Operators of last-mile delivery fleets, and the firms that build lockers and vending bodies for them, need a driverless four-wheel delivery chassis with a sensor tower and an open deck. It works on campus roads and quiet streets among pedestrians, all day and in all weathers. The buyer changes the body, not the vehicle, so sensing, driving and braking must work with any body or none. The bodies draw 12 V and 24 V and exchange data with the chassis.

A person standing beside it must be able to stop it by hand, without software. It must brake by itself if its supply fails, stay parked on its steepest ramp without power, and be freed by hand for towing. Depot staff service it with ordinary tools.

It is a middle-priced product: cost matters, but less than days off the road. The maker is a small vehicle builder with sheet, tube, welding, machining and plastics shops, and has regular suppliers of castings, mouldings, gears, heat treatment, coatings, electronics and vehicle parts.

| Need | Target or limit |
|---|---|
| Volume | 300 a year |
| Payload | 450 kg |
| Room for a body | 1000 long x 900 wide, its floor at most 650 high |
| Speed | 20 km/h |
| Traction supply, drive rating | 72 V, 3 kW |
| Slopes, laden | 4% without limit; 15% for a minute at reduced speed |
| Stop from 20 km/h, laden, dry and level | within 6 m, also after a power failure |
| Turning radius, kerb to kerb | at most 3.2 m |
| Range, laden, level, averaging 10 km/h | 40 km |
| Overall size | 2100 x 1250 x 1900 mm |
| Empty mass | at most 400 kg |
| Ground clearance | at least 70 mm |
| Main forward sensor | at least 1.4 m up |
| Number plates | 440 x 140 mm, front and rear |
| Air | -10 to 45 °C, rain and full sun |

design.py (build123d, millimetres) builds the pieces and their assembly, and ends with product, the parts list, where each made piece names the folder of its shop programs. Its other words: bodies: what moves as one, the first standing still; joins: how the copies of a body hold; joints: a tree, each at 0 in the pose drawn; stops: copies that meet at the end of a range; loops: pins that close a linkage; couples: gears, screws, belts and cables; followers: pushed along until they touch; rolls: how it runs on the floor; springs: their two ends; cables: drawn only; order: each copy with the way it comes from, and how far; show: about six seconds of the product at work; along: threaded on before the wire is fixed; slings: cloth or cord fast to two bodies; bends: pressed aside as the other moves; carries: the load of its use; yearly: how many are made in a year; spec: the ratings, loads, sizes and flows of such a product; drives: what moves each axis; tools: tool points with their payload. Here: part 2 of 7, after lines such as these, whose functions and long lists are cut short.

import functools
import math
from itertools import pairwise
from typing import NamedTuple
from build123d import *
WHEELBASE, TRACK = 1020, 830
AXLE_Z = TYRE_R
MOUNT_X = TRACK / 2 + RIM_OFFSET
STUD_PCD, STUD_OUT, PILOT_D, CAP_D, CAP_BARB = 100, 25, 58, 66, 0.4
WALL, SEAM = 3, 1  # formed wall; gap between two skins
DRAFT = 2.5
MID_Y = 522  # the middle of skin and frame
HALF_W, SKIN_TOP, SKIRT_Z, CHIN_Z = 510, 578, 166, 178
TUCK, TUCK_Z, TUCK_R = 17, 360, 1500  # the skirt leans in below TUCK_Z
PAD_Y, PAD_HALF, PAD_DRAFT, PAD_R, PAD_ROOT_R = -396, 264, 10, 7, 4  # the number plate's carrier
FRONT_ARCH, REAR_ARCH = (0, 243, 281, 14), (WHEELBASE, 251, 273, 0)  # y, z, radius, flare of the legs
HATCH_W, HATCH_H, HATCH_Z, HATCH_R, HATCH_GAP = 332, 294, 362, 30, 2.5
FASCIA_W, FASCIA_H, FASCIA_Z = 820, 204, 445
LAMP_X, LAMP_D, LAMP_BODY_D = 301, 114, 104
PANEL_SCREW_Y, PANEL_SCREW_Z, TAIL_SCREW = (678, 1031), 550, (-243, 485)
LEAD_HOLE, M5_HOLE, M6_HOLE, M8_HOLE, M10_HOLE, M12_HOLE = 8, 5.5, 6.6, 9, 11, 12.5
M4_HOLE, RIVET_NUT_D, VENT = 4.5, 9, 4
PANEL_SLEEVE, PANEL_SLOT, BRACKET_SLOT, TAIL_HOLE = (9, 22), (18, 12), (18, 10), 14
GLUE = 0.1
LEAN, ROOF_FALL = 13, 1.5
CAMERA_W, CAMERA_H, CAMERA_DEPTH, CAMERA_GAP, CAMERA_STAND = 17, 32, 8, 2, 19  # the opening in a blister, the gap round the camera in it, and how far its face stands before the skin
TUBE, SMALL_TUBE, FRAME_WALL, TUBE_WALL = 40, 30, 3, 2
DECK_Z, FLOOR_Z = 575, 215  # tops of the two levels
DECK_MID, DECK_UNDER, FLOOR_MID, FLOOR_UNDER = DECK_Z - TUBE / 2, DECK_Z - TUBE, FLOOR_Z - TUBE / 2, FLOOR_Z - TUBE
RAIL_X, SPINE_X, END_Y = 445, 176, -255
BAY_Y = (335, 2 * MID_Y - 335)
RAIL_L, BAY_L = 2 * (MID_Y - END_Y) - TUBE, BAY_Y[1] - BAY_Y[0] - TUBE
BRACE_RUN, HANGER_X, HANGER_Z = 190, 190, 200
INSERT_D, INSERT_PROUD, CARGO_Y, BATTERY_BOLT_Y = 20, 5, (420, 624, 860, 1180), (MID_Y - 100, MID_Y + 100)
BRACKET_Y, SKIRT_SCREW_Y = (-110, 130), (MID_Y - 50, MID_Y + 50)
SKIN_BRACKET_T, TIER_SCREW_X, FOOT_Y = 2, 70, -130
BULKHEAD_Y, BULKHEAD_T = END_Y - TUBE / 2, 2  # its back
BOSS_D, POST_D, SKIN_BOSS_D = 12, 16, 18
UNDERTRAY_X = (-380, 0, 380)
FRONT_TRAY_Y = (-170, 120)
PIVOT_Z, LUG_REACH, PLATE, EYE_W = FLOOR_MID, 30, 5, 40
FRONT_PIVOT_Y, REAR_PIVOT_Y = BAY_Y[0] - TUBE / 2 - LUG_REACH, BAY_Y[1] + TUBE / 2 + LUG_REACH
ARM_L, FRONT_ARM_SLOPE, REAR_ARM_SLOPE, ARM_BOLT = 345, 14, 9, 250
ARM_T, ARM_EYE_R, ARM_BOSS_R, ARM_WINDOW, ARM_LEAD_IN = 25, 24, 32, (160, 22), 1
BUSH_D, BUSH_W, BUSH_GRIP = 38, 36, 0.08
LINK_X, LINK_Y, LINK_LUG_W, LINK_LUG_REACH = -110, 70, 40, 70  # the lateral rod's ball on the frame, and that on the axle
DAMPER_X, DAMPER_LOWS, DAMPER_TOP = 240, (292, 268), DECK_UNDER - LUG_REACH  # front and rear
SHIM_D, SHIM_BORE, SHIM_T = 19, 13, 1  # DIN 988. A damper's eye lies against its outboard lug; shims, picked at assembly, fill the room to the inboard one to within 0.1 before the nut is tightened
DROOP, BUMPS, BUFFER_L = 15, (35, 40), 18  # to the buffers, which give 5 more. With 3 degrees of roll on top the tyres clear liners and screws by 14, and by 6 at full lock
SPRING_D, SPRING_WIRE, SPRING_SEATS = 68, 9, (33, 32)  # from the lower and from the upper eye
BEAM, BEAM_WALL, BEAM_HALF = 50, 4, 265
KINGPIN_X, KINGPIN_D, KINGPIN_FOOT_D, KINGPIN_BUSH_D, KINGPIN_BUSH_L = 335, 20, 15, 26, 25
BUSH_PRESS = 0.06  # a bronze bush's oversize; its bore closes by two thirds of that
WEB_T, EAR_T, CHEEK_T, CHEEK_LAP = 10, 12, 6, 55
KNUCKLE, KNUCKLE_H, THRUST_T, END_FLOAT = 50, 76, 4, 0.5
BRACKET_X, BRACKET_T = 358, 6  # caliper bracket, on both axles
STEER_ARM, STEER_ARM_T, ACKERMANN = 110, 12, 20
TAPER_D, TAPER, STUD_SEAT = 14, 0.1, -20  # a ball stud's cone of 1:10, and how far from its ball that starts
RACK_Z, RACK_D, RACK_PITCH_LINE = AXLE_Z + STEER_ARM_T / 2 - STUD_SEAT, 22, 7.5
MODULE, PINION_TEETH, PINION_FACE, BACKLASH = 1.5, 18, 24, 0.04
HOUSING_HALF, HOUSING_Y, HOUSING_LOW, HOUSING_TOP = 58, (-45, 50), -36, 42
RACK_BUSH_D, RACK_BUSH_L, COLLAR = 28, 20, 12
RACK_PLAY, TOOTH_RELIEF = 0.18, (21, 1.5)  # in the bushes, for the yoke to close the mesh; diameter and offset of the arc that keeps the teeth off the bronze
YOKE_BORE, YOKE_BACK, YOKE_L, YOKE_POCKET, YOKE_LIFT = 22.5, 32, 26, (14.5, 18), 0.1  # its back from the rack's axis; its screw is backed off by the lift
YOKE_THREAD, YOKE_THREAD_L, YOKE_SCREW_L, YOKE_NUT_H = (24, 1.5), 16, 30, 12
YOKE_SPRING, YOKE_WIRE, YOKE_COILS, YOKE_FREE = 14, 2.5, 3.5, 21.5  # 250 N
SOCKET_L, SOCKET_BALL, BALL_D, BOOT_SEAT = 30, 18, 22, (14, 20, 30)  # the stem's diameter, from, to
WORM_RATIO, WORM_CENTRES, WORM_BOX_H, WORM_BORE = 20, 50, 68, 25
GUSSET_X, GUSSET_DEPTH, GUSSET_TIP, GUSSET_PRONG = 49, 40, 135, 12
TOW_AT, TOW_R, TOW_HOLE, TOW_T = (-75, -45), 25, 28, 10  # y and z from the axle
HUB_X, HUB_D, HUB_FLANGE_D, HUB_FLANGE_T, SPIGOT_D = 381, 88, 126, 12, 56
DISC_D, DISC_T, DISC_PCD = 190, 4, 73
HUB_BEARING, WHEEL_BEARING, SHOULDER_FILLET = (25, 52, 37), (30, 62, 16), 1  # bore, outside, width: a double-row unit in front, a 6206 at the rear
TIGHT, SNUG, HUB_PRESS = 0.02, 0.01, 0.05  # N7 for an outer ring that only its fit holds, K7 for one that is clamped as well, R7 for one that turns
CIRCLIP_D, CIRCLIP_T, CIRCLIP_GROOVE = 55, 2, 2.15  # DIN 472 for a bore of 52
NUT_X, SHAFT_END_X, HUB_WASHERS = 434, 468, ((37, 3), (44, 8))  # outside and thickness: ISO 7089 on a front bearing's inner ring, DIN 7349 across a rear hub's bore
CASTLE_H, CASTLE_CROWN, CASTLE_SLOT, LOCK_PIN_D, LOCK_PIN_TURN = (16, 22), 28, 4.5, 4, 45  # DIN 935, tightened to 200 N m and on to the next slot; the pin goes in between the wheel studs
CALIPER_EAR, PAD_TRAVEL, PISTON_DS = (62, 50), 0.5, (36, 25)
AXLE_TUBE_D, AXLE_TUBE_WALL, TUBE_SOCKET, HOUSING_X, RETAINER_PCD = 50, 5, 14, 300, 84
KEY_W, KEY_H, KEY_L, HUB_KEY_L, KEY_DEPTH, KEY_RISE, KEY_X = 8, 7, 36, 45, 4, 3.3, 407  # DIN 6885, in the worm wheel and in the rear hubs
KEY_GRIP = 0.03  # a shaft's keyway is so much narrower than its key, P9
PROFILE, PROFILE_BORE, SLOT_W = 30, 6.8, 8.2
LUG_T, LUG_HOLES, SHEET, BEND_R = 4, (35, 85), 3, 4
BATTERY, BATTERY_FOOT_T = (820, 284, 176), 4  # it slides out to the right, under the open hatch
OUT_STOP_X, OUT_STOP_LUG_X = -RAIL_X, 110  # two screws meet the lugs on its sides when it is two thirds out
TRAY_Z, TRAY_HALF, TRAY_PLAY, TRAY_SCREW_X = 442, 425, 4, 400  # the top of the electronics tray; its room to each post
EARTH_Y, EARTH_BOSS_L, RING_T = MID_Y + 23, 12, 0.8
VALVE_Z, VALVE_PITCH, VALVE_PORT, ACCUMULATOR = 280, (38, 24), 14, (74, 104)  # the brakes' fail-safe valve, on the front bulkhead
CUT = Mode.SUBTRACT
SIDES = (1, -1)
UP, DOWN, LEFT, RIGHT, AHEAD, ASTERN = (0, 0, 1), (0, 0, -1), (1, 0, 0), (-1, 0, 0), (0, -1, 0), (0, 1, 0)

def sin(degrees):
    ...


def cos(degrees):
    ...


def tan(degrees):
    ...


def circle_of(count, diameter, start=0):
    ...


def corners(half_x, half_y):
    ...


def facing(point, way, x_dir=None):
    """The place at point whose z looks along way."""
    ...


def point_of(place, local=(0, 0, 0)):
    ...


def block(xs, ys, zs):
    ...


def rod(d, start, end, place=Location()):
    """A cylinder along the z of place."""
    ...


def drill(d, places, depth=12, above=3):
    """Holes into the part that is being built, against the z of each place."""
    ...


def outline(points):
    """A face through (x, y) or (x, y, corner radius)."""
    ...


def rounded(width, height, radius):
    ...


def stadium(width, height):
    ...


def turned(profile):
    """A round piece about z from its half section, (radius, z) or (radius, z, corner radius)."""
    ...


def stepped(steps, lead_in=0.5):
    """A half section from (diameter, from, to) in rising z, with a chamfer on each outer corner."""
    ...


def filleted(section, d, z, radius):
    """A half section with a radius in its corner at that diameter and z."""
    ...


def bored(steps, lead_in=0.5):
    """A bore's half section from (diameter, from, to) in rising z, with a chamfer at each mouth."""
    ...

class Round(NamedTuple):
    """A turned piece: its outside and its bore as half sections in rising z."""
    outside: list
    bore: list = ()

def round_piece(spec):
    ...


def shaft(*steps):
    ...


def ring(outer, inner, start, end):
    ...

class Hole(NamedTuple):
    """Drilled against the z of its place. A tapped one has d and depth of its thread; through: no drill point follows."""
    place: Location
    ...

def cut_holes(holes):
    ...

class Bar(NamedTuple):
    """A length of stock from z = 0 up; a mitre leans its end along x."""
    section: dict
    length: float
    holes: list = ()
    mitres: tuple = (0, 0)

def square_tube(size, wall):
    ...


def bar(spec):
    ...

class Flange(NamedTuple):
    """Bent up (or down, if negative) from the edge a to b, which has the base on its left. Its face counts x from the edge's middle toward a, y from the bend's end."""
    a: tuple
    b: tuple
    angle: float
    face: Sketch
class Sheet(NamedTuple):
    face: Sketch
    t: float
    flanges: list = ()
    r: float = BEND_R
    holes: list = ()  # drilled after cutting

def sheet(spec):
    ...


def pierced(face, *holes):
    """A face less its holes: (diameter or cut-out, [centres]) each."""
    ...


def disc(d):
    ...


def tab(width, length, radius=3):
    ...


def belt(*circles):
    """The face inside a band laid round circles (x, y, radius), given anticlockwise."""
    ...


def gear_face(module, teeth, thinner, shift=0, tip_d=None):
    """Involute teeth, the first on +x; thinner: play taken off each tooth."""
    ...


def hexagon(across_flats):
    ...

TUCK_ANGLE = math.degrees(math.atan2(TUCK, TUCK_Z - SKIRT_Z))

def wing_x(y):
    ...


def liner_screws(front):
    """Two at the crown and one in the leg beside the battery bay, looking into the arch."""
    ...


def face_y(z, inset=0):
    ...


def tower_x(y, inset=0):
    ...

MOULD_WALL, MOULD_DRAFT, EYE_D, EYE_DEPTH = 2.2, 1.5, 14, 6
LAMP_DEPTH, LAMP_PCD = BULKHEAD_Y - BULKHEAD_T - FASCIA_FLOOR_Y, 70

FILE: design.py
# The five driving cameras stand on the tower's frame, as the lidar does
CAMERA_L, BARREL = CAMERA_STAND + (WALL + PROFILE) / cos(LEAN), (CAMERA_W - 2 * CAMERA_GAP, CAMERA_H - 2 * CAMERA_GAP)
CAMERA_FOOT, CAMERA_PITCH, CAMERA_LEAD_HOLE = facing((0, 0, -CAMERA_L), (0, sin(LEAN), cos(LEAN)), LEFT), 30, 10
CAMERA_HOLES = [Hole(CAMERA_FOOT * facing((0, s * CAMERA_PITCH / 2, 0), DOWN), 4, 9, True, False) for s in SIDES]


def make_camera():
    with BuildPart() as camera:
        extrude(Pos(0, 0, -1) * stadium(*BARREL), -31)
        extrude(Pos(0, 0, -32) * rounded(30, 42, 4), -CAMERA_L)
        split(bisect_by=Plane(CAMERA_FOOT))
        add([rod(11, -2, 0.5, Pos(0, -7)), rod(8, -2, 0, Pos(0, 8))])
        cut_holes(CAMERA_HOLES)
    return camera.part


def make_camera_seal():
    """Drawn before the blister squeezes it by a third."""
    with BuildPart() as seal:
        extrude(Pos(0, 0, -1) * pierced(stadium(*(v + 3 * CAMERA_GAP for v in BARREL)), (stadium(*BARREL), [(0, 0)])), 1 - CAMERA_DEPTH)
    return seal.part


def make_side_camera():
    return turned([(0, 1), (4, 0.5), (4.5, 0), (EYE_D / 2, 0), (EYE_D / 2, -EYE_DEPTH), (0, -EYE_DEPTH)])


# ================================================================ Frame: each tube runs along its z; laid down, its y is up
def along_y(x, y, z):
    return facing((x, y, z), ASTERN, RIGHT)


def along_x(x, y, z):
    return facing((x, y, z), LEFT, ASTERN)


def tube_hole(d, at, way=ASTERN, size=TUBE, both_walls=False):
    return Hole(facing(Vector(way) * size / 2 + Vector(0, 0, at), way), d, size if both_walls else 5)


def frame_tube(length, *holes, size=TUBE, mitres=(0, 0)):
    """Each has a vent for the weld gases, unless it has other holes."""
    return Bar(square_tube(size, FRAME_WALL if size == TUBE else TUBE_WALL), length, holes or [tube_hole(VENT, length / 2, AHEAD, size)], mitres)


RAIL_START, BAY_START, END_L = END_Y + TUBE / 2, BAY_Y[0] + TUBE / 2, 2 * RAIL_X + TUBE
INSERT_HOLE = INSERT_D + 0.2
DECK_RAIL = frame_tube(RAIL_L, *(tube_hole(INSERT_HOLE, y - RAIL_START, both_walls=True) for y in CARGO_Y), *(tube_hole(RIVET_NUT_D, y - RAIL_START, AHEAD) for y in BRACKET_Y), tube_hole(RIVET_NUT_D, FOOT_Y - RAIL_START))
SPINE_RAIL = frame_tube(RAIL_L, *(tube_hole(RIVET_NUT_D, y - RAIL_START) for y in FRONT_TRAY_Y))
END_MEMBER = frame_tube(END_L, *(tube_hole(RIVET_NUT_D, s * TIER_SCREW_X + END_L / 2) for s in SIDES))  # the rear one lies with these holes down, and they drain it
MIDDLE_MEMBER = frame_tube(2 * SPINE_X - TUBE)
OUTER_MEMBER = frame_tube(RAIL_X - SPINE_X - TUBE)
FLOOR_MEMBER = frame_tube(END_L, *(tube_hole(RIVET_NUT_D, x + END_L / 2, AHEAD) for x in UNDERTRAY_X))
SILL = frame_tube(BAY_L, *(tube_hole(INSERT_HOLE, y - BAY_START, both_walls=True) for y in BATTERY_BOLT_Y), *(tube_hole(RIVET_NUT_D, y - BAY_START, AHEAD) for y in SKIRT_SCREW_Y))
RUNNER = frame_tube(BAY_L)
BAY_POST = frame_tube(DECK_UNDER - FLOOR_Z, tube_hole(VENT, (DECK_UNDER - FLOOR_Z) / 2))
# Two rails carry the electronics tray, and keep the battery from tipping as it is drawn out
TRAY_RAIL_Y, TRAY_RAIL_TOP = (BAY_Y[0] + TUBE, BAY_Y[1] - TUBE), TRAY_Z - SHEET
TRAY_RAIL = frame_tube(END_L, *(tube_hole(RIVET_NUT_D, x + END_L / 2) for x in (OUT_STOP_X, -TRAY_SCREW_X, TRAY_SCREW_X)), tube_hole(M6_HOLE, OUT_STOP_X + END_L / 2, AHEAD))
BRACE = frame_tube(BRACE_RUN / cos(45), size=SMALL_TUBE, mitres=(45, -45))
HANGER = frame_tube(DECK_UNDER - HANGER_Z, size=SMALL_TUBE)
TAIL_HANGER = frame_tube(DECK_UNDER - TAIL_SCREW[1] + 15, size=SMALL_TUBE)


def boss(length, d=BOSS_D, thread=6, mitre=0):
    """Welded by its foot, tapped in its top."""
    top = Pos(0, 0, length)
    return Bar({"type": "round", "d": d}, length, [Hole(top, thread, length + 2, True) if length < 26 or thread == 10 else Hole(top, thread, 14, True, False)], (mitre, 0))


CARGO_INSERT = boss(TUBE + INSERT_PROUD, INSERT_D, 10)
CROWN_BOSS = boss(DECK_UNDER - liner_screws(True)[0].position.Z - WALL)
FRONT_LEG_BOSS = boss((BAY_Y[0] - TUBE / 2 - liner_screws(True)[2].position.Y) / cos(FRONT_ARCH[3]) - WALL, mitre=FRONT_ARCH[3])
REAR_LEG_BOSS = boss(liner_screws(False)[2].position.Y - BAY_Y[1] - TUBE / 2 - WALL)
PANEL_BOSS = boss(HALF_W - WALL - RAIL_X - TUBE / 2, SKIN_BOSS_D)
TAIL_BOSS = boss((wing_x(TAIL_SCREW[0]) - RAIL_X - SMALL_TUBE / 2) / cos(DRAFT) - WALL, SKIN_BOSS_D, mitre=-DRAFT)
CARRIER_POST = boss(BULKHEAD_Y - BULKHEAD_T - PAD_Y - WALL, POST_D)
EARTH_BOSS = boss(EARTH_BOSS_L)
LUG = Sheet(pierced(tab(36, LUG_REACH + 18, 17), (M12_HOLE, [(0, LUG_REACH)])), PLATE)

FASCIA_STUDS = [(x, FASCIA_Z + z) for x, z in corners(110, 40)]
RADAR_SCREWS = [(s * 35, FASCIA_Z) for s in SIDES]
VALVE_SCREWS = [(x, VALVE_Z + z) for x, z in corners(*VALVE_PITCH)]
LAMP_SCREWS = [(s * LAMP_X + x, FASCIA_Z + z) for s in SIDES for x, z in circle_of(3, LAMP_PCD, 90)]
BULKHEAD_HALF, BULKHEAD_TOP, GROMMET_AT, GROMMET_HOLE = 400, DECK_Z - 2 * BULKHEAD_T, (140, 500), 24
BULKHEAD = Sheet(
    pierced(outline([(-BULKHEAD_HALF, BULKHEAD_TOP), (-BULKHEAD_HALF, 385, 15), (-225, 385, 25), (-225, HANGER_Z, 15), (225, HANGER_Z, 15), (225, 385, 25), (BULKHEAD_HALF, 385, 15), (BULKHEAD_HALF, BULKHEAD_TOP)]),
            (M5_HOLE, FASCIA_STUDS + RADAR_SCREWS + LAMP_SCREWS + VALVE_SCREWS), (16, [(x, FASCIA_Z) for x in (-LAMP_X, 0, LAMP_X)]), (GROMMET_HOLE, [(s * GROMMET_AT[0], GROMMET_AT[1]) for s in SIDES]),
            (rounded(70, 100, 25), [(s * 115, 290) for s in SIDES]), (stadium(3 * VALVE_PORT + 4, 16), [(0, VALVE_Z)])),
    BULKHEAD_T, [Flange((BULKHEAD_HALF, BULKHEAD_TOP), (-BULKHEAD_HALF, BULKHEAD_TOP), 90, outline([(-BULKHEAD_HALF, 0), (BULKHEAD_HALF, 0), (BULKHEAD_HALF, 24, 5), (0, 104, 1980), (-BULKHEAD_HALF, 24, 5)]))], BULKHEAD_T)

BAY_W = BAY_Y[1] - BAY_Y[0]
UNDERTRAY = Sheet(pierced(rounded(820, BAY_W + TUBE, 15), (7, [(x, s * BAY_W / 2) for x in UNDERTRAY_X for s in SIDES]), (stadium(40, 8), corners(300, 100))), 2)
GUIDE_HALF, GUIDE_END, END_STOP_HALF = BATTERY[1] / 2 + 1, END_L / 2 - 2, 100  # the battery's foot meets the flange at the left end when its slots lie over the inserts
BATTERY_BOLTS = [(s * RAIL_X, y - MID_Y) for s in SIDES for y in BATTERY_BOLT_Y]
BATTERY_TRAY = Sheet(pierced(outline([(-GUIDE_END, -GUIDE_HALF), (GUIDE_END, -GUIDE_HALF), (GUIDE_END, GUIDE_HALF), (-GUIDE_END, GUIDE_HALF)]), (INSERT_D + 1, BATTERY_BOLTS), (rounded(200, 150, 30), [(x, 0) for x in (-310, 0, 310)])), 2,
                     [*(Flange((s * GUIDE_END, s * GUIDE_HALF), (-s * GUIDE_END, s * GUIDE_HALF), 90, tab(2 * GUIDE_END, 20, 8)) for s in SIDES),
                      Flange((GUIDE_END, -END_STOP_HALF), (GUIDE_END, END_STOP_HALF), 90, tab(2 * END_STOP_HALF, 14, 5))], 2)
# Each strip lies round two inserts, flush with their tops; the slot lets it grow
GLIDE_STRIP = Sheet(pierced(rounded(2 * GUIDE_END - 2, 36, 6), (INSERT_D + 0.4, [(RAIL_X, 0)]), (stadium(INSERT_D + 6, INSERT_D + 0.4), [(-RAIL_X, 0)])), INSERT_PROUD - BATTERY_TRAY.t)

BRACKET_REACH, SKIRT_REACH = HALF_W - WALL - GLUE - RAIL_X, HALF_W - TUCK + (FLOOR_UNDER + 2 - SKIRT_Z) * tan(TUCK_ANGLE) - WALL / cos(TUCK_ANGLE) - GLUE - RAIL_X


def skin_bracket(width, reach, holes, angle, leg, slot=(7, 17), r=2):
    """Its flange is bonded to the skin; its base, with y outward from the screws, lies on the frame."""
    edge = round(reach - (r + SKIN_BRACKET_T) / sin(abs(angle)), 2)
    base = pierced(outline([(-width / 2, edge), (-width / 2, -16, 4), (width / 2, -16, 4), (width / 2, edge)]), (stadium(*slot), holes))
    return Sheet(base, SKIN_BRACKET_T, [Flange((width / 2, edge), (-width / 2, edge), angle, tab(width, leg))], r)


WING_BRACKET = skin_bracket(40, (wing_x(BRACKET_Y[0]) - RAIL_X) * cos(DRAFT) - WALL - GLUE, [(0, 0)], -90, 16)
SLIDE_BRACKET = skin_bracket(40, BRACKET_REACH, [(0, 0)], -90, 16, BRACKET_SLOT)
SKIRT_BRACKET = skin_bracket(200, SKIRT_REACH, [(y - MID_Y, 0) for y in SKIRT_SCREW_Y], 90 - TUCK_ANGLE, 26)
# The lowest tier carries the radars, so it is fixed at its foot as well: at the middle of its face, and on each side in a slot that lets it grow
TIER_BRACKET = skin_bracket(200, END_Y - face_y(DECK_Z + 2 * SKIN_BRACKET_T, WALL + GLUE), [(s * TIER_SCREW_X, 0) for s in SIDES], 90 + LEAN, 50)
FOOT_BRACKET = skin_bracket(80, (tower_x(FOOT_Y) - RAIL_X) * cos(DRAFT) - WALL - GLUE, [(0, 0)], 90, 50, BRACKET_SLOT, 8)


def make_deck_rail():
    return bar(DECK_RAIL)


def make_spine_rail():
    return bar(SPINE_RAIL)


def make_end_member():
    return bar(END_MEMBER)


def make_middle_member():
    return bar(MIDDLE_MEMBER)


def make_outer_member():
    return bar(OUTER_MEMBER)


def make_floor_member():
    return bar(FLOOR_MEMBER)


def make_sill():
    return bar(SILL)


def make_runner():
    return bar(RUNNER)


def make_bay_post():
    return bar(BAY_POST)


def make_tray_rail():
    return bar(TRAY_RAIL)


def make_brace():
    return bar(BRACE)


def make_hanger():
    return bar(HANGER)


def make_tail_hanger():
    return bar(TAIL_HANGER)


def make_cargo_insert():
    return bar(CARGO_INSERT)


def make_crown_boss():
    return bar(CROWN_BOSS)


def make_front_leg_boss():
    return bar(FRONT_LEG_BOSS)


def make_rear_leg_boss():
    return bar(REAR_LEG_BOSS)


def make_panel_boss():
    return bar(PANEL_BOSS)


def make_tail_boss():
    return bar(TAIL_BOSS)


def make_carrier_post():
    return bar(CARRIER_POST)


def make_earth_boss():
    return bar(EARTH_BOSS)


def make_lug():
    return sheet(LUG)


def make_bulkhead():
    return sheet(BULKHEAD)


def make_undertray():
    return sheet(UNDERTRAY)


def make_battery_tray():
    return sheet(BATTERY_TRAY)


def make_glide_strip():
    return sheet(GLIDE_STRIP)


def make_wing_bracket():
    return sheet(WING_BRACKET)


def make_skirt_bracket():
    return sheet(SKIRT_BRACKET)


def make_slide_bracket():
    return sheet(SLIDE_BRACKET)


def make_tier_bracket():
    return sheet(TIER_BRACKET)


def make_foot_bracket():
    return sheet(FOOT_BRACKET)


# Concealed gooseneck hinge: the pin lies along z, x is outward and y up. The friction of two, 1.6 N m, holds the hatch's 0.8 at any angle
HINGE_AT, HINGE_Y, HATCH_OPEN, NECK_START, NECK_R = (HALF_W - 8, 538), (MID_Y - 85, MID_Y + 85), 100, -187, (29.5, 33.5)
HINGE_BACK, HINGE_PIN = HALF_W - WALL - GLUE - HINGE_AT[0], 5
# A push catch behind each lower corner: pushed in so far, it lets go and throws the hatch out for the fingers
CATCH_Y, CATCH_Z, CATCH_IN, CATCH_OUT = [MID_Y + s * (HATCH_W / 2 - 12) for s in (-1, 1)], 236, 4, 8
STRIKER_D, STRIKER_T = 14, 1
HATCH_PUSH = math.degrees(CATCH_IN / (HINGE_AT[1] - CATCH_Z + STRIKER_D / 2))
HATCH_RIB, HATCH_RIB_Z = Sheet(outline([(-130, 0), (130, 0), (130, 4), (105, 14, 20), (-105, 14, 20), (-130, 4)]), 6), 228


@functools.cache
def make_hinge_neck():
    at = lambda r, angle: (r * cos(angle), r * sin(angle))
    with BuildPart() as neck:
        with BuildSketch():
            Circle(NECK_R[1])
            Circle(NECK_R[0], mode=CUT)
            add(outline([(0, 0), *(at(60, angle) for angle in (NECK_START - 4, -150, -110, -70))]), mode=Mode.INTERSECT)
            SlotCenterPoint(at(15, NECK_START), (0, 0), 5)
            Circle(4.5)
            add(outline([(HINGE_BACK - 3, -60), (HINGE_BACK + 5, -60), (HINGE_BACK + 5, -NECK_R[0] - 1), (HINGE_BACK - 3, -NECK_R[0] - 1)]))
            add(outline([(HINGE_BACK, -70), (30, -70), (30, 0), (HINGE_BACK, 0)]), mode=CUT)
            Circle(HINGE_PIN / 2, mode=CUT)
        extrude(amount=10, both=True)
    return neck.part


def make_hinge_leaf():
    with BuildPart() as leaf:
        extrude(outline([(-5, -5, 4), (HINGE_BACK, -17), (HINGE_BACK, 18), (HINGE_BACK - 2, 18), (-5, 5, 4)]), 14, both=True)
        stop = Rot(0, 0, NECK_START + HATCH_OPEN) * outline([(-40, -40), (40, -40), (40, 2.5), (-40, 2.5)])
        extrude(stop, 10.1, both=True, mode=CUT)
        add(rod(9.4, -10.1, 10.1), mode=CUT)
        extrude(Rot(0, 0, NECK_START + HATCH_OPEN) * outline([(6, 2.5), (17, 2.5), (17, 4), (6, 4)]), 14, both=True)
        add(rod(HINGE_PIN, -14, 14))
    return leaf.part


def on_skirt(side, y, z, inset):
    """A place inside the leaning skirt, looking in."""
    return facing((side * (HALF_W - TUCK + (z - SKIRT_Z) * tan(TUCK_ANGLE)), y, z), (-side * cos(TUCK_ANGLE), 0, sin(TUCK_ANGLE)), (0, -side, 0)) * Pos(0, 0, inset)


CATCH_FACE, PLUNGER_HEAD = STRIKER_T + CATCH_IN, (17, 19)


def make_hatch_catch():
    """Its foot is bonded under the opening; spring and heart cam inside aren't drawn"""
    back = PLUNGER_HEAD[1] + CATCH_IN
    with BuildPart() as catch:
        extrude(Plane.YZ * outline([(-38, 0), (-25, 0), (-25, CATCH_FACE), (9, CATCH_FACE), (9, back + 2, 2), (-12, back + 2, 2), (-38, CATCH_FACE, 2)]), 9, both=True)
        add(shaft((10.2, 0, PLUNGER_HEAD[0] - CATCH_OUT), (13.2, PLUNGER_HEAD[0] - CATCH_OUT, back)), mode=CUT)
    return catch.part


def make_catch_plunger():
    return shaft((10, STRIKER_T, PLUNGER_HEAD[0]), (13, *PLUNGER_HEAD))


def make_hatch_rib():
    return sheet(HATCH_RIB)


def make_hatch_striker():
    return shaft((STRIKER_D, 0, STRIKER_T))


def make_fascia_stud():  # bonding stand-off with a brass thread M5
    with BuildPart() as stud:
        add(shaft((10, 0, LAMP_DEPTH - WALL - GLUE - 1.5), (30, LAMP_DEPTH - WALL - GLUE - 1.5, LAMP_DEPTH - WALL - GLUE)))
        cut_holes(STUD_HOLE)
    return stud.part


def tapped_below(points, d=5, depth=10, z=0):
    return [Hole(facing((*p, z), DOWN), d, depth, True, False) for p in points]


STUD_HOLE = tapped_below([(0, 0)])


# ================================================================ Suspension
def arm_place(front, x):
    """At an arm's pivot: z runs along the arm, x along the pivot, y is its upper side."""
    way, y, slope = (-1, FRONT_PIVOT_Y, FRONT_ARM_SLOPE) if front else (1, REAR_PIVOT_Y, REAR_ARM_SLOPE)
    return facing((x, y, PIVOT_Z), (0, way * cos(slope), -sin(slope)), (-way, 0, 0))


# Each arm is one plate without a weld, and sits in rubber at all three eyes, so that the axle can roll
ARM_BORES = [Hole(Pos(s, 0, ARM_T), BUSH_D - BUSH_GRIP, ARM_T) for s in (0, ARM_BOLT, ARM_L)]
RADIUS_ARM = Sheet(pierced(belt((0, 0, ARM_EYE_R), (ARM_BOLT, 0, ARM_BOSS_R), (ARM_L, 0, ARM_EYE_R), (ARM_BOLT, 0, ARM_BOSS_R)), (stadium(*ARM_WINDOW), [(ARM_BOLT / 2, 0)])), ARM_T, holes=ARM_BORES)

# The lateral rod runs from the axle to a ball that lies on the line of the arms' pivots, so the axle's swing doesn't pull it aside
TIE_END = 44
LINK_BALLS = [Vector(LINK_X, FRONT_PIVOT_Y, FLOOR_Z + STUD_SEAT), Vector(SPINE_X - EYE_W / 2 - PLATE - LINK_LUG_W / 2, LINK_Y, AXLE_Z - BEAM / 2 - STEER_ARM_T + STUD_SEAT)]
LINK_L = (LINK_BALLS[1] - LINK_BALLS[0]).length
LINK_LUG = Sheet(Pos(0, LINK_LUG_REACH) * Rot(0, 0, 180) * tab(LINK_LUG_W, LINK_LUG_REACH + 18, 17), STEER_ARM_T)


def track_rod(length):
    """Hexagon bar, tapped at both ends for its ball joints."""
    return Bar({"type": "hex", "af": 19}, length, [Hole(p, 12, 24, True, False) for p in (facing((0, 0, 0), DOWN), Pos(0, 0, length))])


LATERAL_ROD = track_rod(round(LINK_L - 2 * TIE_END))


def make_radius_arm():
    with BuildPart() as arm:
        add(sheet(RADIUS_ARM))
        add([hole.place * turned([(0, 0), (hole.d / 2 + ARM_LEAD_IN, 0), (0, -hole.d / 2 - ARM_LEAD_IN)]) for hole in ARM_BORES], mode=CUT)
    return arm.part


def make_lateral_rod():
    return bar(LATERAL_ROD)


def with_taper(spec, at):
    """A plate with the seat of a ball stud, which is widest in its top."""
    with BuildPart() as part:
        add(sheet(spec))
        add(Pos(*at) * turned([(0, 0), ((TAPER_D - TAPER * spec.t) / 2, 0), (TAPER_D / 2, spec.t), (0, spec.t)]), mode=CUT)
    return part.part


def make_link_lug():
    return with_taper(LINK_LUG, (0, 0))


def make_bush_rubber():
    return ring(BUSH_D, 18.1, -BUSH_W / 2, BUSH_W / 2)


def make_bush_sleeve():
    return turned([(6.1, -EYE_W / 2), (13, -EYE_W / 2), (13, -BUSH_W / 2 - 0.2), (9, -BUSH_W / 2 - 0.2), (9, BUSH_W / 2 + 0.2), (13, BUSH_W / 2 + 0.2), (13, EYE_W / 2), (6.1, EYE_W / 2)])

def make_axle_bush():
    with BuildPart() as bush:
        add([ring(BUSH_D, 12.2, -BUSH_W / 2, BUSH_W / 2), ring(26, 12.2, -EYE_W / 2, EYE_W / 2)])
    return bush.part


def axle_plate(front, seat):
    """Joins arm and axle. Drawn in (y, z) about the axle."""
    axle_y = 0 if front else WHEELBASE
    eye, bolt = ((p[1] - axle_y, p[2] - AXLE_Z) for p in (point_of(arm_place(front, 0), (0, 0, s)) for s in (ARM_L, ARM_BOLT)))
    way = 1 if front else -1
    ears = [(*eye, 20), (*bolt, 18), (way * 22, 10, 23), (-way * 22, 10, 23)]
    return Sheet(pierced(belt(*ears[::way]), (M12_HOLE, [eye, bolt]), (seat, [(0, 0)])), PLATE)


FRONT_AXLE_PLATE = axle_plate(True, rounded(BEAM + 0.2, BEAM + 0.2, 2 * BEAM_WALL))
REAR_AXLE_PLATE = axle_plate(False, AXLE_TUBE_D + 0.2)
FRONT_LUG_REACH, REAR_LUG_REACH = DAMPER_LOWS[0] - AXLE_Z - BEAM / 2, DAMPER_LOWS[1] - AXLE_Z  # from the beam's top; from the tube's axis
FRONT_DAMPER_LUG = Sheet(pierced(tab(BEAM - 4 * BEAM_WALL, FRONT_LUG_REACH + 17, 16), (M12_HOLE, [(0, FRONT_LUG_REACH)])), PLATE)
REAR_DAMPER_LUG = Sheet(pierced(belt((0, 0, 33), (0, REAR_LUG_REACH, 17)), (M12_HOLE, [(0, REAR_LUG_REACH)]), (AXLE_TUBE_D + 0.2, [(0, 0)])), PLATE)


def make_front_damper_lug():
    return sheet(FRONT_DAMPER_LUG)


def make_rear_damper_lug():
    return sheet(REAR_DAMPER_LUG)


def make_front_axle_plate():
    return sheet(FRONT_AXLE_PLATE)


def make_rear_axle_plate():
    return sheet(REAR_AXLE_PLATE)


# Coil-over damper: z runs up from the lower eye
DAMPER_LS, DAMPER_TUBE, PISTON_TOP = [DAMPER_TOP - low for low in DAMPER_LOWS], 118, 95


def damper_eye(z):
    return facing((0, 0, z), LEFT) * turned([(6.1, -EYE_W / 2 + 0.1), (11, -EYE_W / 2 + 0.1), (15, -15), (15, 15), (11, EYE_W / 2 - 0.1), (6.1, EYE_W / 2 - 0.1)])


def make_damper_tube():
    seat = SPRING_SEATS[0]
    with BuildPart() as tube:
        add(turned([(0, 10), (12, 10), (18, 22), (18, seat - 6), (37, seat - 5), (37, seat), (24, seat), (24, seat + 4), (18, seat + 4), (18, DAMPER_TUBE), (6.05, DAMPER_TUBE), (6.05, PISTON_TOP + DROOP),
                    (14.05, PISTON_TOP + DROOP), (14.05, 24), (0, 24)]))
        add(damper_eye(0))
    return tube.part


def make_damper_rod(axle):
    length = DAMPER_LS[axle]
    collar, seat = DAMPER_TUBE + BUMPS[axle] + BUFFER_L, length - SPRING_SEATS[1]
    with BuildPart() as part:
        add(shaft((28, PISTON_TOP - 8, PISTON_TOP), (12, PISTON_TOP, collar), (34, collar, seat - 4), (48, seat - 4, seat), (74, seat, seat + 5), (18, seat + 5, length - 10)))
        add(damper_eye(length))
    return part.part


def make_damper_buffer():
    return turned([(6, 0), (12, 0), (17, BUFFER_L / 2), (17, BUFFER_L), (6, BUFFER_L)])


def make_damper_spring(axle):
    return ring(SPRING_D, SPRING_D - 2 * SPRING_WIRE, 0, DAMPER_LS[axle] - sum(SPRING_SEATS))


def make_damper_shim():
    return ring(SHIM_D, SHIM_BORE, 0, SHIM_T)


def swing_angle(axle, rise):
    """How far an axle turns about +x when its dampers shorten by rise."""
    reach, low, top = (-FRONT_PIVOT_Y, WHEELBASE - REAR_PIVOT_Y)[axle], DAMPER_LOWS[axle] - PIVOT_Z, DAMPER_TOP - PIVOT_Z
    a, b = math.hypot(reach, low), math.hypot(reach, top)
    spread = lambda length: math.degrees(math.acos((a * a + b * b - length ** 2) / (2 * a * b)))
    return math.copysign(1, reach) * (spread(DAMPER_LS[axle]) - spread(DAMPER_LS[axle] - rise))


# ================================================================ Front axle
EAR_UNDER, EAR_OVER = -KNUCKLE_H / 2 - END_FLOAT, KNUCKLE_H / 2 + THRUST_T  # the yoke's inner faces, from the axle
YOKE_REACH, KNUCKLE_OUT = KINGPIN_X - BEAM_HALF, BRACKET_X - KINGPIN_X
ARM_BALL = (-STEER_ARM * sin(ACKERMANN), STEER_ARM * cos(ACKERMANN))
RACK_Y = ARM_BALL[1]  # in line with the tie rods
PINION_R = MODULE * PINION_TEETH / 2
PINION_Y = RACK_PITCH_LINE + PINION_R
RACK_TRAVEL = 43  # turns the inner wheel 30 degrees and the outer 23
RACK_HALF = HOUSING_HALF + COLLAR + RACK_TRAVEL
INNER_BALL, OUTER_BALL = (RACK_HALF + SOCKET_BALL, RACK_Y), (KINGPIN_X + ARM_BALL[0], ARM_BALL[1])
TIE_L, TIE_START = math.dist(INNER_BALL, OUTER_BALL), 42
HOUSING_SCREWS, WORM_SCREWS = [(x, y) for x in (-28, 28) for y in (-13, 38)], [(x, y) for x in (-48, 48) for y in (-32, 20)]
KINGPIN_LOW, KINGPIN_HIGH = EAR_UNDER - EAR_T, EAR_OVER + EAR_T

AXLE_BEAM = Bar(square_tube(BEAM, BEAM_WALL), 2 * BEAM_HALF, [tube_hole(VENT, BEAM_HALF, AHEAD, BEAM)])
YOKE_WEB = Sheet(outline([(-BEAM / 2, EAR_UNDER), (BEAM / 2, EAR_UNDER), (BEAM / 2, EAR_OVER), (-BEAM / 2, EAR_OVER)]), WEB_T)
EAR_FACE = outline([(-YOKE_REACH, -BEAM / 2), (BEAM / 2, -BEAM / 2, BEAM / 2 - 1), (BEAM / 2, BEAM / 2, BEAM / 2 - 1), (-YOKE_REACH, BEAM / 2)])
UPPER_EAR, LOWER_EAR = (Sheet(EAR_FACE, EAR_T, holes=[Hole(Pos(0, 0, EAR_T), d, EAR_T)]) for d in (KINGPIN_D, KINGPIN_FOOT_D))
# A cheek on each side ties both ears to the beam's wall; the steering arm swings into its throat
CHEEK_TIP, CHEEK_THROAT, CHEEK_TAIL = -32, (WEB_T - YOKE_REACH, 12), (-YOKE_REACH - CHEEK_LAP, BEAM / 2 - 2 * BEAM_WALL)
YOKE_CHEEK = Sheet(outline([(CHEEK_TAIL[0], -CHEEK_TAIL[1], 8), (-YOKE_REACH, KINGPIN_LOW, 8), (CHEEK_TIP, KINGPIN_LOW), (CHEEK_TIP, EAR_UNDER), (CHEEK_THROAT[0], -CHEEK_THROAT[1], 10),
                            (*CHEEK_THROAT, 10), (CHEEK_TIP, EAR_OVER), (CHEEK_TIP, KINGPIN_HIGH), (-YOKE_REACH, KINGPIN_HIGH, 8), (*CHEEK_TAIL, 8)]), CHEEK_T)
STEERING_SHELF = Sheet(pierced(outline([(-75, BEAM / 2), (75, BEAM / 2), (60, RACK_Y + HOUSING_Y[1] + 3, 10), (-60, RACK_Y + HOUSING_Y[1] + 3, 10)]), (M8_HOLE, [(x, RACK_Y + y) for x, y in HOUSING_SCREWS])), BRACKET_T)
# Two gussets carry the shelf, and reach under the beam and up its front wall. They and the tow eye are drawn in (y, z) about the axle
SHELF_UNDER, BEAM_CORNER = RACK_Z + HOUSING_LOW - BRACKET_T - AXLE_Z, 2 * BEAM_WALL
SHELF_GUSSET = Sheet(outline([(-BEAM / 2, 15), (-BEAM / 2 - GUSSET_PRONG, 15, 5), (-BEAM / 2 - GUSSET_PRONG, -BEAM / 2 - 2 * GUSSET_PRONG, 20), (BEAM / 2, SHELF_UNDER - GUSSET_DEPTH, 40), (GUSSET_TIP, SHELF_UNDER - 6, 3),
                              (GUSSET_TIP, SHELF_UNDER), (BEAM / 2, SHELF_UNDER), (BEAM / 2, -BEAM / 2, BEAM_CORNER), (-BEAM / 2, -BEAM / 2, BEAM_CORNER)]), BRACKET_T)
TOW_EYE = Sheet(pierced(belt((*TOW_AT, TOW_R), (2, -BEAM / 2, 14), (-BEAM / 2, 2, 14)), (TOW_HOLE, [TOW_AT]), (rounded(BEAM, BEAM, BEAM_CORNER), [(0, 0)])), TOW_T)
STEERING_ARM_FACE = outline([(-22, KNUCKLE / 2), (14, KNUCKLE / 2), (ARM_BALL[0] + 10, ARM_BALL[1] + 21, 13), (ARM_BALL[0] - 21, ARM_BALL[1] + 11, 13)])
STEERING_ARMS = [Sheet(face, STEER_ARM_T) for face in (STEERING_ARM_FACE, mirror(STEERING_ARM_FACE, Plane.YZ))]  # left and right
ARM_BALLS = [(s * ARM_BALL[0], ARM_BALL[1]) for s in SIDES]
STUB_SPIGOT_D, STUB_SPIGOT_X = 24, BRACKET_X - 6
KINGPIN_THREAD, KINGPIN_TOP, KINGPIN_FLATS, FLATS_L = (KINGPIN_LOW - 21, KINGPIN_LOW), KINGPIN_HIGH + 12, 17, 10
# The nut (M14, 50 N m) clamps only the lower ear, against the kingpin's shoulder, so the yoke can't pinch the knuckle
KINGPIN = Round(stepped([(14, *KINGPIN_THREAD), (11, KINGPIN_LOW, KINGPIN_LOW + 4), (KINGPIN_FOOT_D - 0.03, KINGPIN_LOW + 4, EAR_UNDER), (KINGPIN_D - 0.04, EAR_UNDER, KINGPIN_TOP)]))
KINGPIN_BUSH = Round(stepped([(KINGPIN_BUSH_D + BUSH_PRESS, 0, KINGPIN_BUSH_L)]), bored([(KINGPIN_D, 0, KINGPIN_BUSH_L)]))  # the knuckle is bored after welding, and its two bushes are reamed in line after pressing
GREASE_HOLE = [Hole(facing((KNUCKLE_OUT - KNUCKLE, 0, 0), RIGHT), 6, KNUCKLE - KNUCKLE_OUT - KINGPIN_BUSH_D / 2, True)]  # into the room between the bushes
STUB_SEAT_D, HUB_BEARING_X = HUB_BEARING[0] - 0.02, NUT_X - HUB_BEARING[2]  # the standing inner rings slide on, and the nut clamps them
THREAD_END = [(17.5, NUT_X - 2, NUT_X + 2), (20, NUT_X + 2, SHAFT_END_X)]  # M20 x 1.5
PIN_XS = [NUT_X + t + sum(CASTLE_H) / 2 for _, t in HUB_WASHERS]
PIN_HOLES = [Hole(Rot(0, 0, LOCK_PIN_TURN) * facing((10, 0, x), LEFT), LOCK_PIN_D, 20) for x in PIN_XS]  # in the stub axle, in the half shaft
STUB_STEPS = [(STUB_SPIGOT_D - 0.1, STUB_SPIGOT_X + 0.5, BRACKET_X + BRACKET_T), (44, BRACKET_X + BRACKET_T, HUB_X - 6), (36, HUB_X - 6, HUB_BEARING_X), (STUB_SEAT_D, HUB_BEARING_X, NUT_X - 2), *THREAD_END]
STUB_AXLE = Round(filleted(stepped(STUB_STEPS), STUB_SEAT_D, HUB_BEARING_X, SHOULDER_FILLET))


def make_axle_beam():
    return bar(AXLE_BEAM)


def make_yoke_web():
    return sheet(YOKE_WEB)


def make_upper_ear():
    return sheet(UPPER_EAR)


def make_lower_ear():
    return sheet(LOWER_EAR)


def make_steering_shelf():
    return sheet(STEERING_SHELF)


def make_shelf_gusset():
    return sheet(SHELF_GUSSET)


def make_tow_eye():
    return sheet(TOW_EYE)


def make_yoke_cheek():
    return sheet(YOKE_CHEEK)


def make_left_steering_arm():
    return with_taper(STEERING_ARMS[0], ARM_BALLS[0])


def make_right_steering_arm():
    return with_taper(STEERING_ARMS[1], ARM_BALLS[1])


def make_knuckle():
    """z is the kingpin, x looks at the wheel."""
    with BuildPart() as knuckle:
        add(block((KNUCKLE_OUT - KNUCKLE, KNUCKLE_OUT), (-KNUCKLE / 2, KNUCKLE / 2), (-KNUCKLE_H / 2, KNUCKLE_H / 2)))
        add(turned([(0, -KNUCKLE_H / 2), *bored([(KINGPIN_BUSH_D, -KNUCKLE_H / 2, KNUCKLE_H / 2)]), (0, KNUCKLE_H / 2)]), mode=CUT)
        drill(STUB_SPIGOT_D, [facing((KNUCKLE_OUT, 0, 0), LEFT)], BRACKET_X - STUB_SPIGOT_X)
        cut_holes(GREASE_HOLE)
    return knuckle.part


def make_kingpin():
    with BuildPart() as pin:
        add(round_piece(KINGPIN))
        add([Rot(0, 0, turn) * block((-KINGPIN_D, KINGPIN_D), (KINGPIN_FLATS / 2, KINGPIN_D), (KINGPIN_TOP - FLATS_L, KINGPIN_TOP)) for turn in (0, 180)], mode=CUT)
    return pin.part


def make_grease_nipple():
    """Its spout looks along x."""
    with BuildPart() as nipple:
        add(rod(6, -5.5, 0))
        extrude(hexagon(9), 12.5)
        add(facing((0, 0, 8.8), LEFT) * turned([(0, 0), (3, 0), (3, 7), (2.2, 9), (3.25, 11), (2.2, 14), (0, 14)]))
    return nipple.part


def make_kingpin_bush():
    return round_piece(KINGPIN_BUSH)


def make_thrust_bearing():
    return ring(35, KINGPIN_D + 0.1, 0, THRUST_T)


def make_stub_axle():
    with BuildPart() as stub:
        add(round_piece(STUB_AXLE))
        cut_holes(PIN_HOLES[:1])
    return stub.part


# ================================================================ Steering gear: the origin lies on the rack, before the pinion
LOWER_BEARING, UPPER_BEARING = (17, 40, -28, -16), (25, 47, 28, 40)  # 6203 and 6005: bore, outside, from, to
# Each bearing has one tight ring, pressed on the bench. The pinion slides into the 6203, and the 6005 into its seat, where the worm case clamps it; a drift reaches the 6203 behind the core plug
CORE_PLUG_D, SLIP, SEAT_LEAD_IN = 34, 0.01, 0.8
PINION_BORES = [(CORE_PLUG_D, HOUSING_LOW), (LOWER_BEARING[1] - TIGHT, LOWER_BEARING[2]), (42, LOWER_BEARING[3]), (UPPER_BEARING[1] + SLIP, UPPER_BEARING[2])]  # diameter, floor
YOKE_MOUTH, YOKE_DEPTH = facing((0, HOUSING_Y[0], 0), AHEAD, LEFT), YOKE_L - YOKE_BACK - HOUSING_Y[0] + 1
YOKE_SPRING_L = YOKE_POCKET[1] + YOKE_LIFT
YOKE_BLANK = Round(stepped([(YOKE_BORE - 0.06, 0, YOKE_L)]))
HOUSING_HOLES = tapped_below(HOUSING_SCREWS, 8, 17, HOUSING_LOW) + [Hole(Pos(x, PINION_Y + y, HOUSING_TOP), 6, 14, True, False) for x, y in WORM_SCREWS]
PINION_KEY_Z, PINION_NECK = HOUSING_TOP + WORM_BOX_H / 2, 22
PINION_SEATS = [(LOWER_BEARING[0] - SLIP, *LOWER_BEARING[2:]), (UPPER_BEARING[0] + 0.01, UPPER_BEARING[2], HOUSING_TOP), (WORM_BORE - 0.01, HOUSING_TOP, HOUSING_TOP + WORM_BOX_H - 2)]  # its two bearings and the worm wheel
PINION = Round(stepped([PINION_SEATS[0], (PINION_NECK, LOWER_BEARING[3], -PINION_FACE / 2), (2 * (PINION_R + MODULE), -PINION_FACE / 2, PINION_FACE / 2), (PINION_NECK, PINION_FACE / 2, UPPER_BEARING[2] - 3),
                        (29, UPPER_BEARING[2] - 3, UPPER_BEARING[2]), *PINION_SEATS[1:]]))
RACK_BUSH = Round(stepped([(RACK_BUSH_D + BUSH_PRESS, -RACK_BUSH_L + 0.5, 0), (36, 0, COLLAR)]), bored([(RACK_D + RACK_PLAY + 2 * BUSH_PRESS / 3, -RACK_BUSH_L + 0.5, COLLAR)]))
RACK_GAPS, RACK_FLAT = 11, 53.6  # on each side of the middle gap; half the flat that they are cut in
RACK = Bar({"type": "round", "d": RACK_D}, 2 * RACK_HALF, [Hole(p, 12, 18, True, False) for p in (facing((0, 0, 0), DOWN), Pos(0, 0, 2 * RACK_HALF))])
TIE_ROD = track_rod(round(TIE_L - TIE_START - TIE_END))


def make_steering_housing():
    with BuildPart() as housing:
        add(block((-HOUSING_HALF, HOUSING_HALF), HOUSING_Y, (HOUSING_LOW, HOUSING_TOP)))
        add([rod(d, floor, HOUSING_TOP, Pos(0, PINION_Y)) for d, floor in PINION_BORES], mode=CUT)
        mouth = LOWER_BEARING[1] / 2 + SEAT_LEAD_IN
        add(Pos(0, PINION_Y, LOWER_BEARING[3]) * turned([(0, 0), (mouth, 0), (mouth - 2, -2), (0, -2)]), mode=CUT)
        drill(YOKE_BORE, [YOKE_MOUTH], YOKE_DEPTH)
        drill(YOKE_THREAD[0], [YOKE_MOUTH], YOKE_THREAD_L)
        drill(RACK_BUSH_D, [facing((HOUSING_HALF, 0, 0), LEFT)], 2 * HOUSING_HALF)  # one bore, so that both bushes lie in line
        cut_holes(HOUSING_HOLES)
    return housing.part


def make_rack():
    """Along z from one end; its teeth look along +x."""
    half_gap = lambda x: math.pi * MODULE / 4 + BACKLASH / 2 + (x - RACK_PITCH_LINE) * tan(20)
    root, top = RACK_PITCH_LINE - 1.25 * MODULE, RACK_PITCH_LINE + MODULE
    with BuildPart() as rack:
        add(bar(RACK))
        gap = outline([(root, -half_gap(root)), (top, -half_gap(top)), (top, half_gap(top)), (root, half_gap(root))])
        extrude([(Plane.XZ * (Pos(0, RACK_HALF + k * math.pi * MODULE) * gap)).face() for k in range(-RACK_GAPS, RACK_GAPS + 1)], RACK_D, both=True, mode=CUT)
        add(block((top, RACK_D), (-RACK_D, RACK_D), (RACK_HALF - RACK_FLAT, RACK_HALF + RACK_FLAT)), mode=CUT)
    return rack.part


def make_rack_yoke():
    """Its spring presses the rack into the pinion; under load it lifts onto its screw. z looks at the rack, which runs along x."""
    with BuildPart() as yoke:
        add(round_piece(YOKE_BLANK))
        add(rod(RACK_D, -YOKE_BORE, YOKE_BORE, facing((0, 0, YOKE_BACK), LEFT)), mode=CUT)
        drill(YOKE_POCKET[0], [facing((0, 0, 0), DOWN)], YOKE_POCKET[1])
    return yoke.part


def make_yoke_spring():
    return ring(YOKE_SPRING, YOKE_SPRING - 2 * YOKE_WIRE, 0, YOKE_SPRING_L)


def make_yoke_screw():
    with BuildPart() as part:
        add(round_piece(Round(stepped([(YOKE_THREAD[0], 0, YOKE_SCREW_L)], 1))))
        extrude(Pos(0, 0, YOKE_SCREW_L) * hexagon(12), -10, mode=CUT)
    return part.part


def make_core_plug():
    r = CORE_PLUG_D / 2 + 0.02
    return turned([(r - 1, 0), (r, 0), (r, 5, 1.5), (0, 5), (0, 4), (r - 1, 4, 0.5)])


def keyway(shaft_d, middle, length):
    return facing((shaft_d / 2 - KEY_DEPTH, 0, middle), LEFT, UP) * Solid.extrude(stadium(length, KEY_W - KEY_GRIP).face(), (0, 0, 2 * KEY_W))


def make_pinion():
    with BuildPart() as pinion:
        add(round_piece(PINION))
        extrude(Pos(0, 0, -PINION_FACE / 2) * pierced(disc(40), (gear_face(MODULE, PINION_TEETH, BACKLASH), [(0, 0)])), PINION_FACE, mode=CUT)
        add(keyway(WORM_BORE, PINION_KEY_Z, KEY_L), mode=CUT)
    return pinion.part


def make_rack_bush():
    """x looks at the pinion."""
    with BuildPart() as bush:
        add(round_piece(RACK_BUSH))
        add(rod(TOOTH_RELIEF[0], -RACK_BUSH_L, COLLAR, Pos(TOOTH_RELIEF[1], 0)), mode=CUT)
    return bush.part


def make_tie_rod():
    return bar(TIE_ROD)


def make_bellows():
    """It reaches over the inner ball joint to its stem, and its folds stretch over the rack's whole travel. The raised bands are the ear clips that it is sold with, drawn as one with it"""
    start, ball, stem = HOUSING_HALF + 1, INNER_BALL[0], BOOT_SEAT[0] / 2 - 0.2
    folds = [(28 if k % 2 else 18.5, start + 9 + (ball + 3 - start) * k / 12) for k in range(13)]
    inside = [(17.55, start), (17.55, start + 8), *folds, (stem, ball + BOOT_SEAT[1] + 2), (stem, ball + BOOT_SEAT[2])]
    with BuildPart() as bellows:
        add(turned(inside + [(r + 1.2, z) for r, z in inside[::-1]]))
        add([ring(2 * r + 3.6, 2 * r + 1, z, z + 5) for r, z in ((inside[0][0], start + 1), (stem, inside[-1][1] - 6))])
    return bellows.part


def make_inner_socket():
    """Axial ball joint: the ball's centre is the origin, the stud points to -z."""
    with BuildPart() as socket:
        add(shaft((12, -SOCKET_BALL - 15, -SOCKET_BALL), (30, -SOCKET_BALL, SOCKET_L - SOCKET_BALL)))
        Sphere(BALL_D / 2 + 0.05, mode=CUT)
        add(turned([(0, 4), (8.5, 4), (13, SOCKET_L - SOCKET_BALL), (0, SOCKET_L - SOCKET_BALL)]), mode=CUT)
    return socket.part


def make_inner_ball():
    with BuildPart() as ball:
        Sphere(BALL_D / 2)
        add(shaft((11, 0, BOOT_SEAT[1]), BOOT_SEAT, (12, BOOT_SEAT[2], TIE_START + 18)))
    return ball.part


def make_rod_end():
    """Angle ball joint: the ball's centre is the origin, the shank points to -x, the stud leaves by -z."""
    with BuildPart() as end:
        add(turned([(0, 15), (11, 15), (15, 11), (15, -9), (0, -9)]))
        add(facing((0, 0, 0), RIGHT) * shaft((16, 0, 24), (12, 24, TIE_END + 18)))
        Sphere(BALL_D / 2 + 0.05, mode=CUT)
        add(turned([(0, -4), (8.5, -4), (12, -9), (0, -9)]), mode=CUT)
    return end.part


STUD_THREAD = (STUD_SEAT - STEER_ARM_T - 17, STUD_SEAT - STEER_ARM_T + 1.5)  # the cone ends inside the plate, so the nut draws it tight


def make_ball_stud():
    small = (TAPER_D - TAPER * (STUD_SEAT - STUD_THREAD[1])) / 2
    with BuildPart() as stud:
        Sphere(BALL_D / 2)
        add(turned([(0, STUD_THREAD[0]), (6, STUD_THREAD[0]), (6, STUD_THREAD[1]), (small, STUD_THREAD[1]), (TAPER_D / 2, STUD_SEAT), (TAPER_D / 2, STUD_SEAT + 4), (6, STUD_SEAT + 8), (6, 0), (0, 0)]))
    return stud.part


WORM_AXIS = facing((0, WORM_CENTRES, WORM_BOX_H / 2), LEFT, AHEAD)  # from the pinion's axis, on the housing's top
WORM_D, WORM_HUB_D, SERVO_R, SERVO_L, SERVO_BRAKE_L = 17, 40, 38, 111, 58
SERVO_END = HOUSING_HALF + SERVO_L + SERVO_BRAKE_L
RELEASE_ANGLE, RELEASE_GAP, STIRRUP, RELEASE_PIN = 10, 2.5, (3, 12), 6  # the stirrup is so thick and so wide


class Release(NamedTuple):
    """The hand release of a spring-applied brake of radius r: a stirrup on two pins along the x of place, with its handle along y. It latches at both ends."""
    place: Location
    r: float
    handle: float


STEERING_RELEASE = Release(Pos(0, 0, HOUSING_HALF + SERVO_L + 26), SERVO_R, 70)


def release_seats(release):
    """On the brake: the two pins, and a lug at each end of the stirrup's way."""
    r, half, reach = release.r, STIRRUP[1] / 2, release.r + RELEASE_GAP + STIRRUP[0]
    pins = [facing((0, 0, 0), (s, 0, 0)) * shaft((10, r - 2, r + RELEASE_GAP - 0.4), (RELEASE_PIN, r + RELEASE_GAP - 0.4, reach)) for s in SIDES]
    lugs = [block((-6, 6), (r - 4, reach), (half, half + 4)), Rot(-RELEASE_ANGLE, 0, 0) * block((-6, 6), (r - 4, reach), (-half - 4, -half))]
    return [release.place * solid for solid in pins + lugs]


def make_release_lever(release):
    inner, half, tip = release.r + RELEASE_GAP, STIRRUP[1] / 2, release.r + release.handle
    with BuildPart() as lever:
        add(ring(2 * (inner + STIRRUP[0]), 2 * inner, -half, half))
        split(bisect_by=Plane((0, -half - 2, 0), z_dir=ASTERN))
        add(facing((0, 0, 0), ASTERN) * turned([(0, inner + 1), (4, inner + 1), (4, tip - 30), (7, tip - 28), (8, tip, 5), (0, tip)]))
        add(rod(RELEASE_PIN + 0.1, -tip, tip, facing((0, 0, 0), LEFT)), mode=CUT)
    return lever.part


def make_worm_case():
    front, back = -WORM_CENTRES, WORM_CENTRES + 30
    with BuildPart() as case:
        extrude(outline([(-HOUSING_HALF, front, 20), (HOUSING_HALF, front, 20), (HOUSING_HALF, back, 3), (-HOUSING_HALF, back, 12)]), WORM_BOX_H)
        add(ring(UPPER_BEARING[1] - 0.1, 41, UPPER_BEARING[3] - HOUSING_TOP, 0))
        add([rod(86, 16, WORM_BOX_H - 16), rod(WORM_HUB_D + 0.1, 0, WORM_BOX_H), rod(WORM_D + 5, -30, HOUSING_HALF, WORM_AXIS), rod(12.1, -50, 0, WORM_AXIS)], mode=CUT)
        drill(M6_HOLE, [Pos(*p, WORM_BOX_H) for p in WORM_SCREWS], WORM_BOX_H)
    return case.part


def make_worm_wheel():
    with BuildPart() as wheel:
        add(shaft((WORM_HUB_D, 1, 20), (2 * WORM_CENTRES - WORM_D - 1, 20, WORM_BOX_H - 20), (WORM_HUB_D, WORM_BOX_H - 20, WORM_BOX_H - 0.2)))
        add([rod(WORM_BORE + 0.02, 0, WORM_BOX_H), block((0, WORM_BORE / 2 + KEY_RISE), (-KEY_W / 2, KEY_W / 2), (0, WORM_BOX_H))], mode=CUT)
    return wheel.part


def make_steering_stator():
    section = [(6.05, 0), (SERVO_R, 0), (SERVO_R, SERVO_L), (6.05, SERVO_L), (6.05, 103), (21, 103), (21, 15), (6.05, 15)]
    return turned([(r, HOUSING_HALF + z) for r, z in section])


def make_steering_brake():
    """Its springs hold the steering whenever its coil has no current. The motor's encoder lies under its cap; disc and armature aren't drawn"""
    section = [(6.05, -SERVO_BRAKE_L), (SERVO_R, -SERVO_BRAKE_L), (SERVO_R, -18), (34, -12), (20, -12), (20, 0), (0, 0), (0, -6), (6.05, -6)]
    with BuildPart() as brake:
        add(turned([(r, SERVO_END + z) for r, z in section]))
        add(release_seats(STEERING_RELEASE))
    return brake.part


def make_steering_rotor():
    core = (HOUSING_HALF + 21, HOUSING_HALF + 97)
    return shaft((12, -49.8, -25), (WORM_D, -25, 25), (12, 25, core[0]), (41, *core), (12, core[1], SERVO_END - 6.2))


def make_angle_sensor():
    """The pinion turns more than once from lock to lock, so the sensor counts its turns, also without power."""
    with BuildPart() as sensor:
        add(shaft((56, 0, 3), (36, 3, 16)))
    return sensor.part


# ================================================================ Hubs and brakes: z counts outward from the vehicle's middle
HUB_OUTSIDE = stepped([(SPIGOT_D - 0.1, HUB_X, HUB_X + DISC_T), (HUB_D, HUB_X + DISC_T, MOUNT_X - HUB_FLANGE_T), (HUB_FLANGE_D, MOUNT_X - HUB_FLANGE_T, MOUNT_X), (PILOT_D, MOUNT_X, MOUNT_X + 12)])
HUB_SEAT_D, HUB_MOUTH_D, GROOVE_X = HUB_BEARING[1] - HUB_PRESS, 46, HUB_BEARING_X - CIRCLIP_GROOVE
FRONT_HUB = Round(HUB_OUTSIDE, bored([(HUB_SEAT_D, HUB_X, GROOVE_X), (CIRCLIP_D, GROOVE_X, HUB_BEARING_X), (HUB_SEAT_D, HUB_BEARING_X, NUT_X), (HUB_MOUTH_D, NUT_X, MOUNT_X + 12)]))
REAR_HUB = Round(HUB_OUTSIDE, bored([(WHEEL_BEARING[0] + 0.05, HUB_X, NUT_X), (HUB_MOUTH_D, NUT_X, MOUNT_X + 12)]))
HUB_HOLES = [Hole(Pos(*p, MOUNT_X), 10, HUB_FLANGE_T, True) for p in circle_of(4, STUD_PCD)] + tapped_below(circle_of(4, DISC_PCD, 45), 8, 14, HUB_X + DISC_T)
HUB_KEYWAY = WHEEL_BEARING[0] / 2 + KEY_RISE
HUB_SPACER = Round(stepped([(38, 0, HUB_X - BRACKET_X)]), bored([(WHEEL_BEARING[0] + 0.2, 0, HUB_X - BRACKET_X)]))
BRAKE_DISC = Sheet(pierced(disc(DISC_D), (SPIGOT_D + 0.2, [(0, 0)]), (M8_HOLE, circle_of(4, DISC_PCD, 45)), (7, circle_of(12, 168) + circle_of(12, 146, 15))), DISC_T)
CALIPER_EARS = [(CALIPER_EAR[0], s * CALIPER_EAR[1]) for s in SIDES]
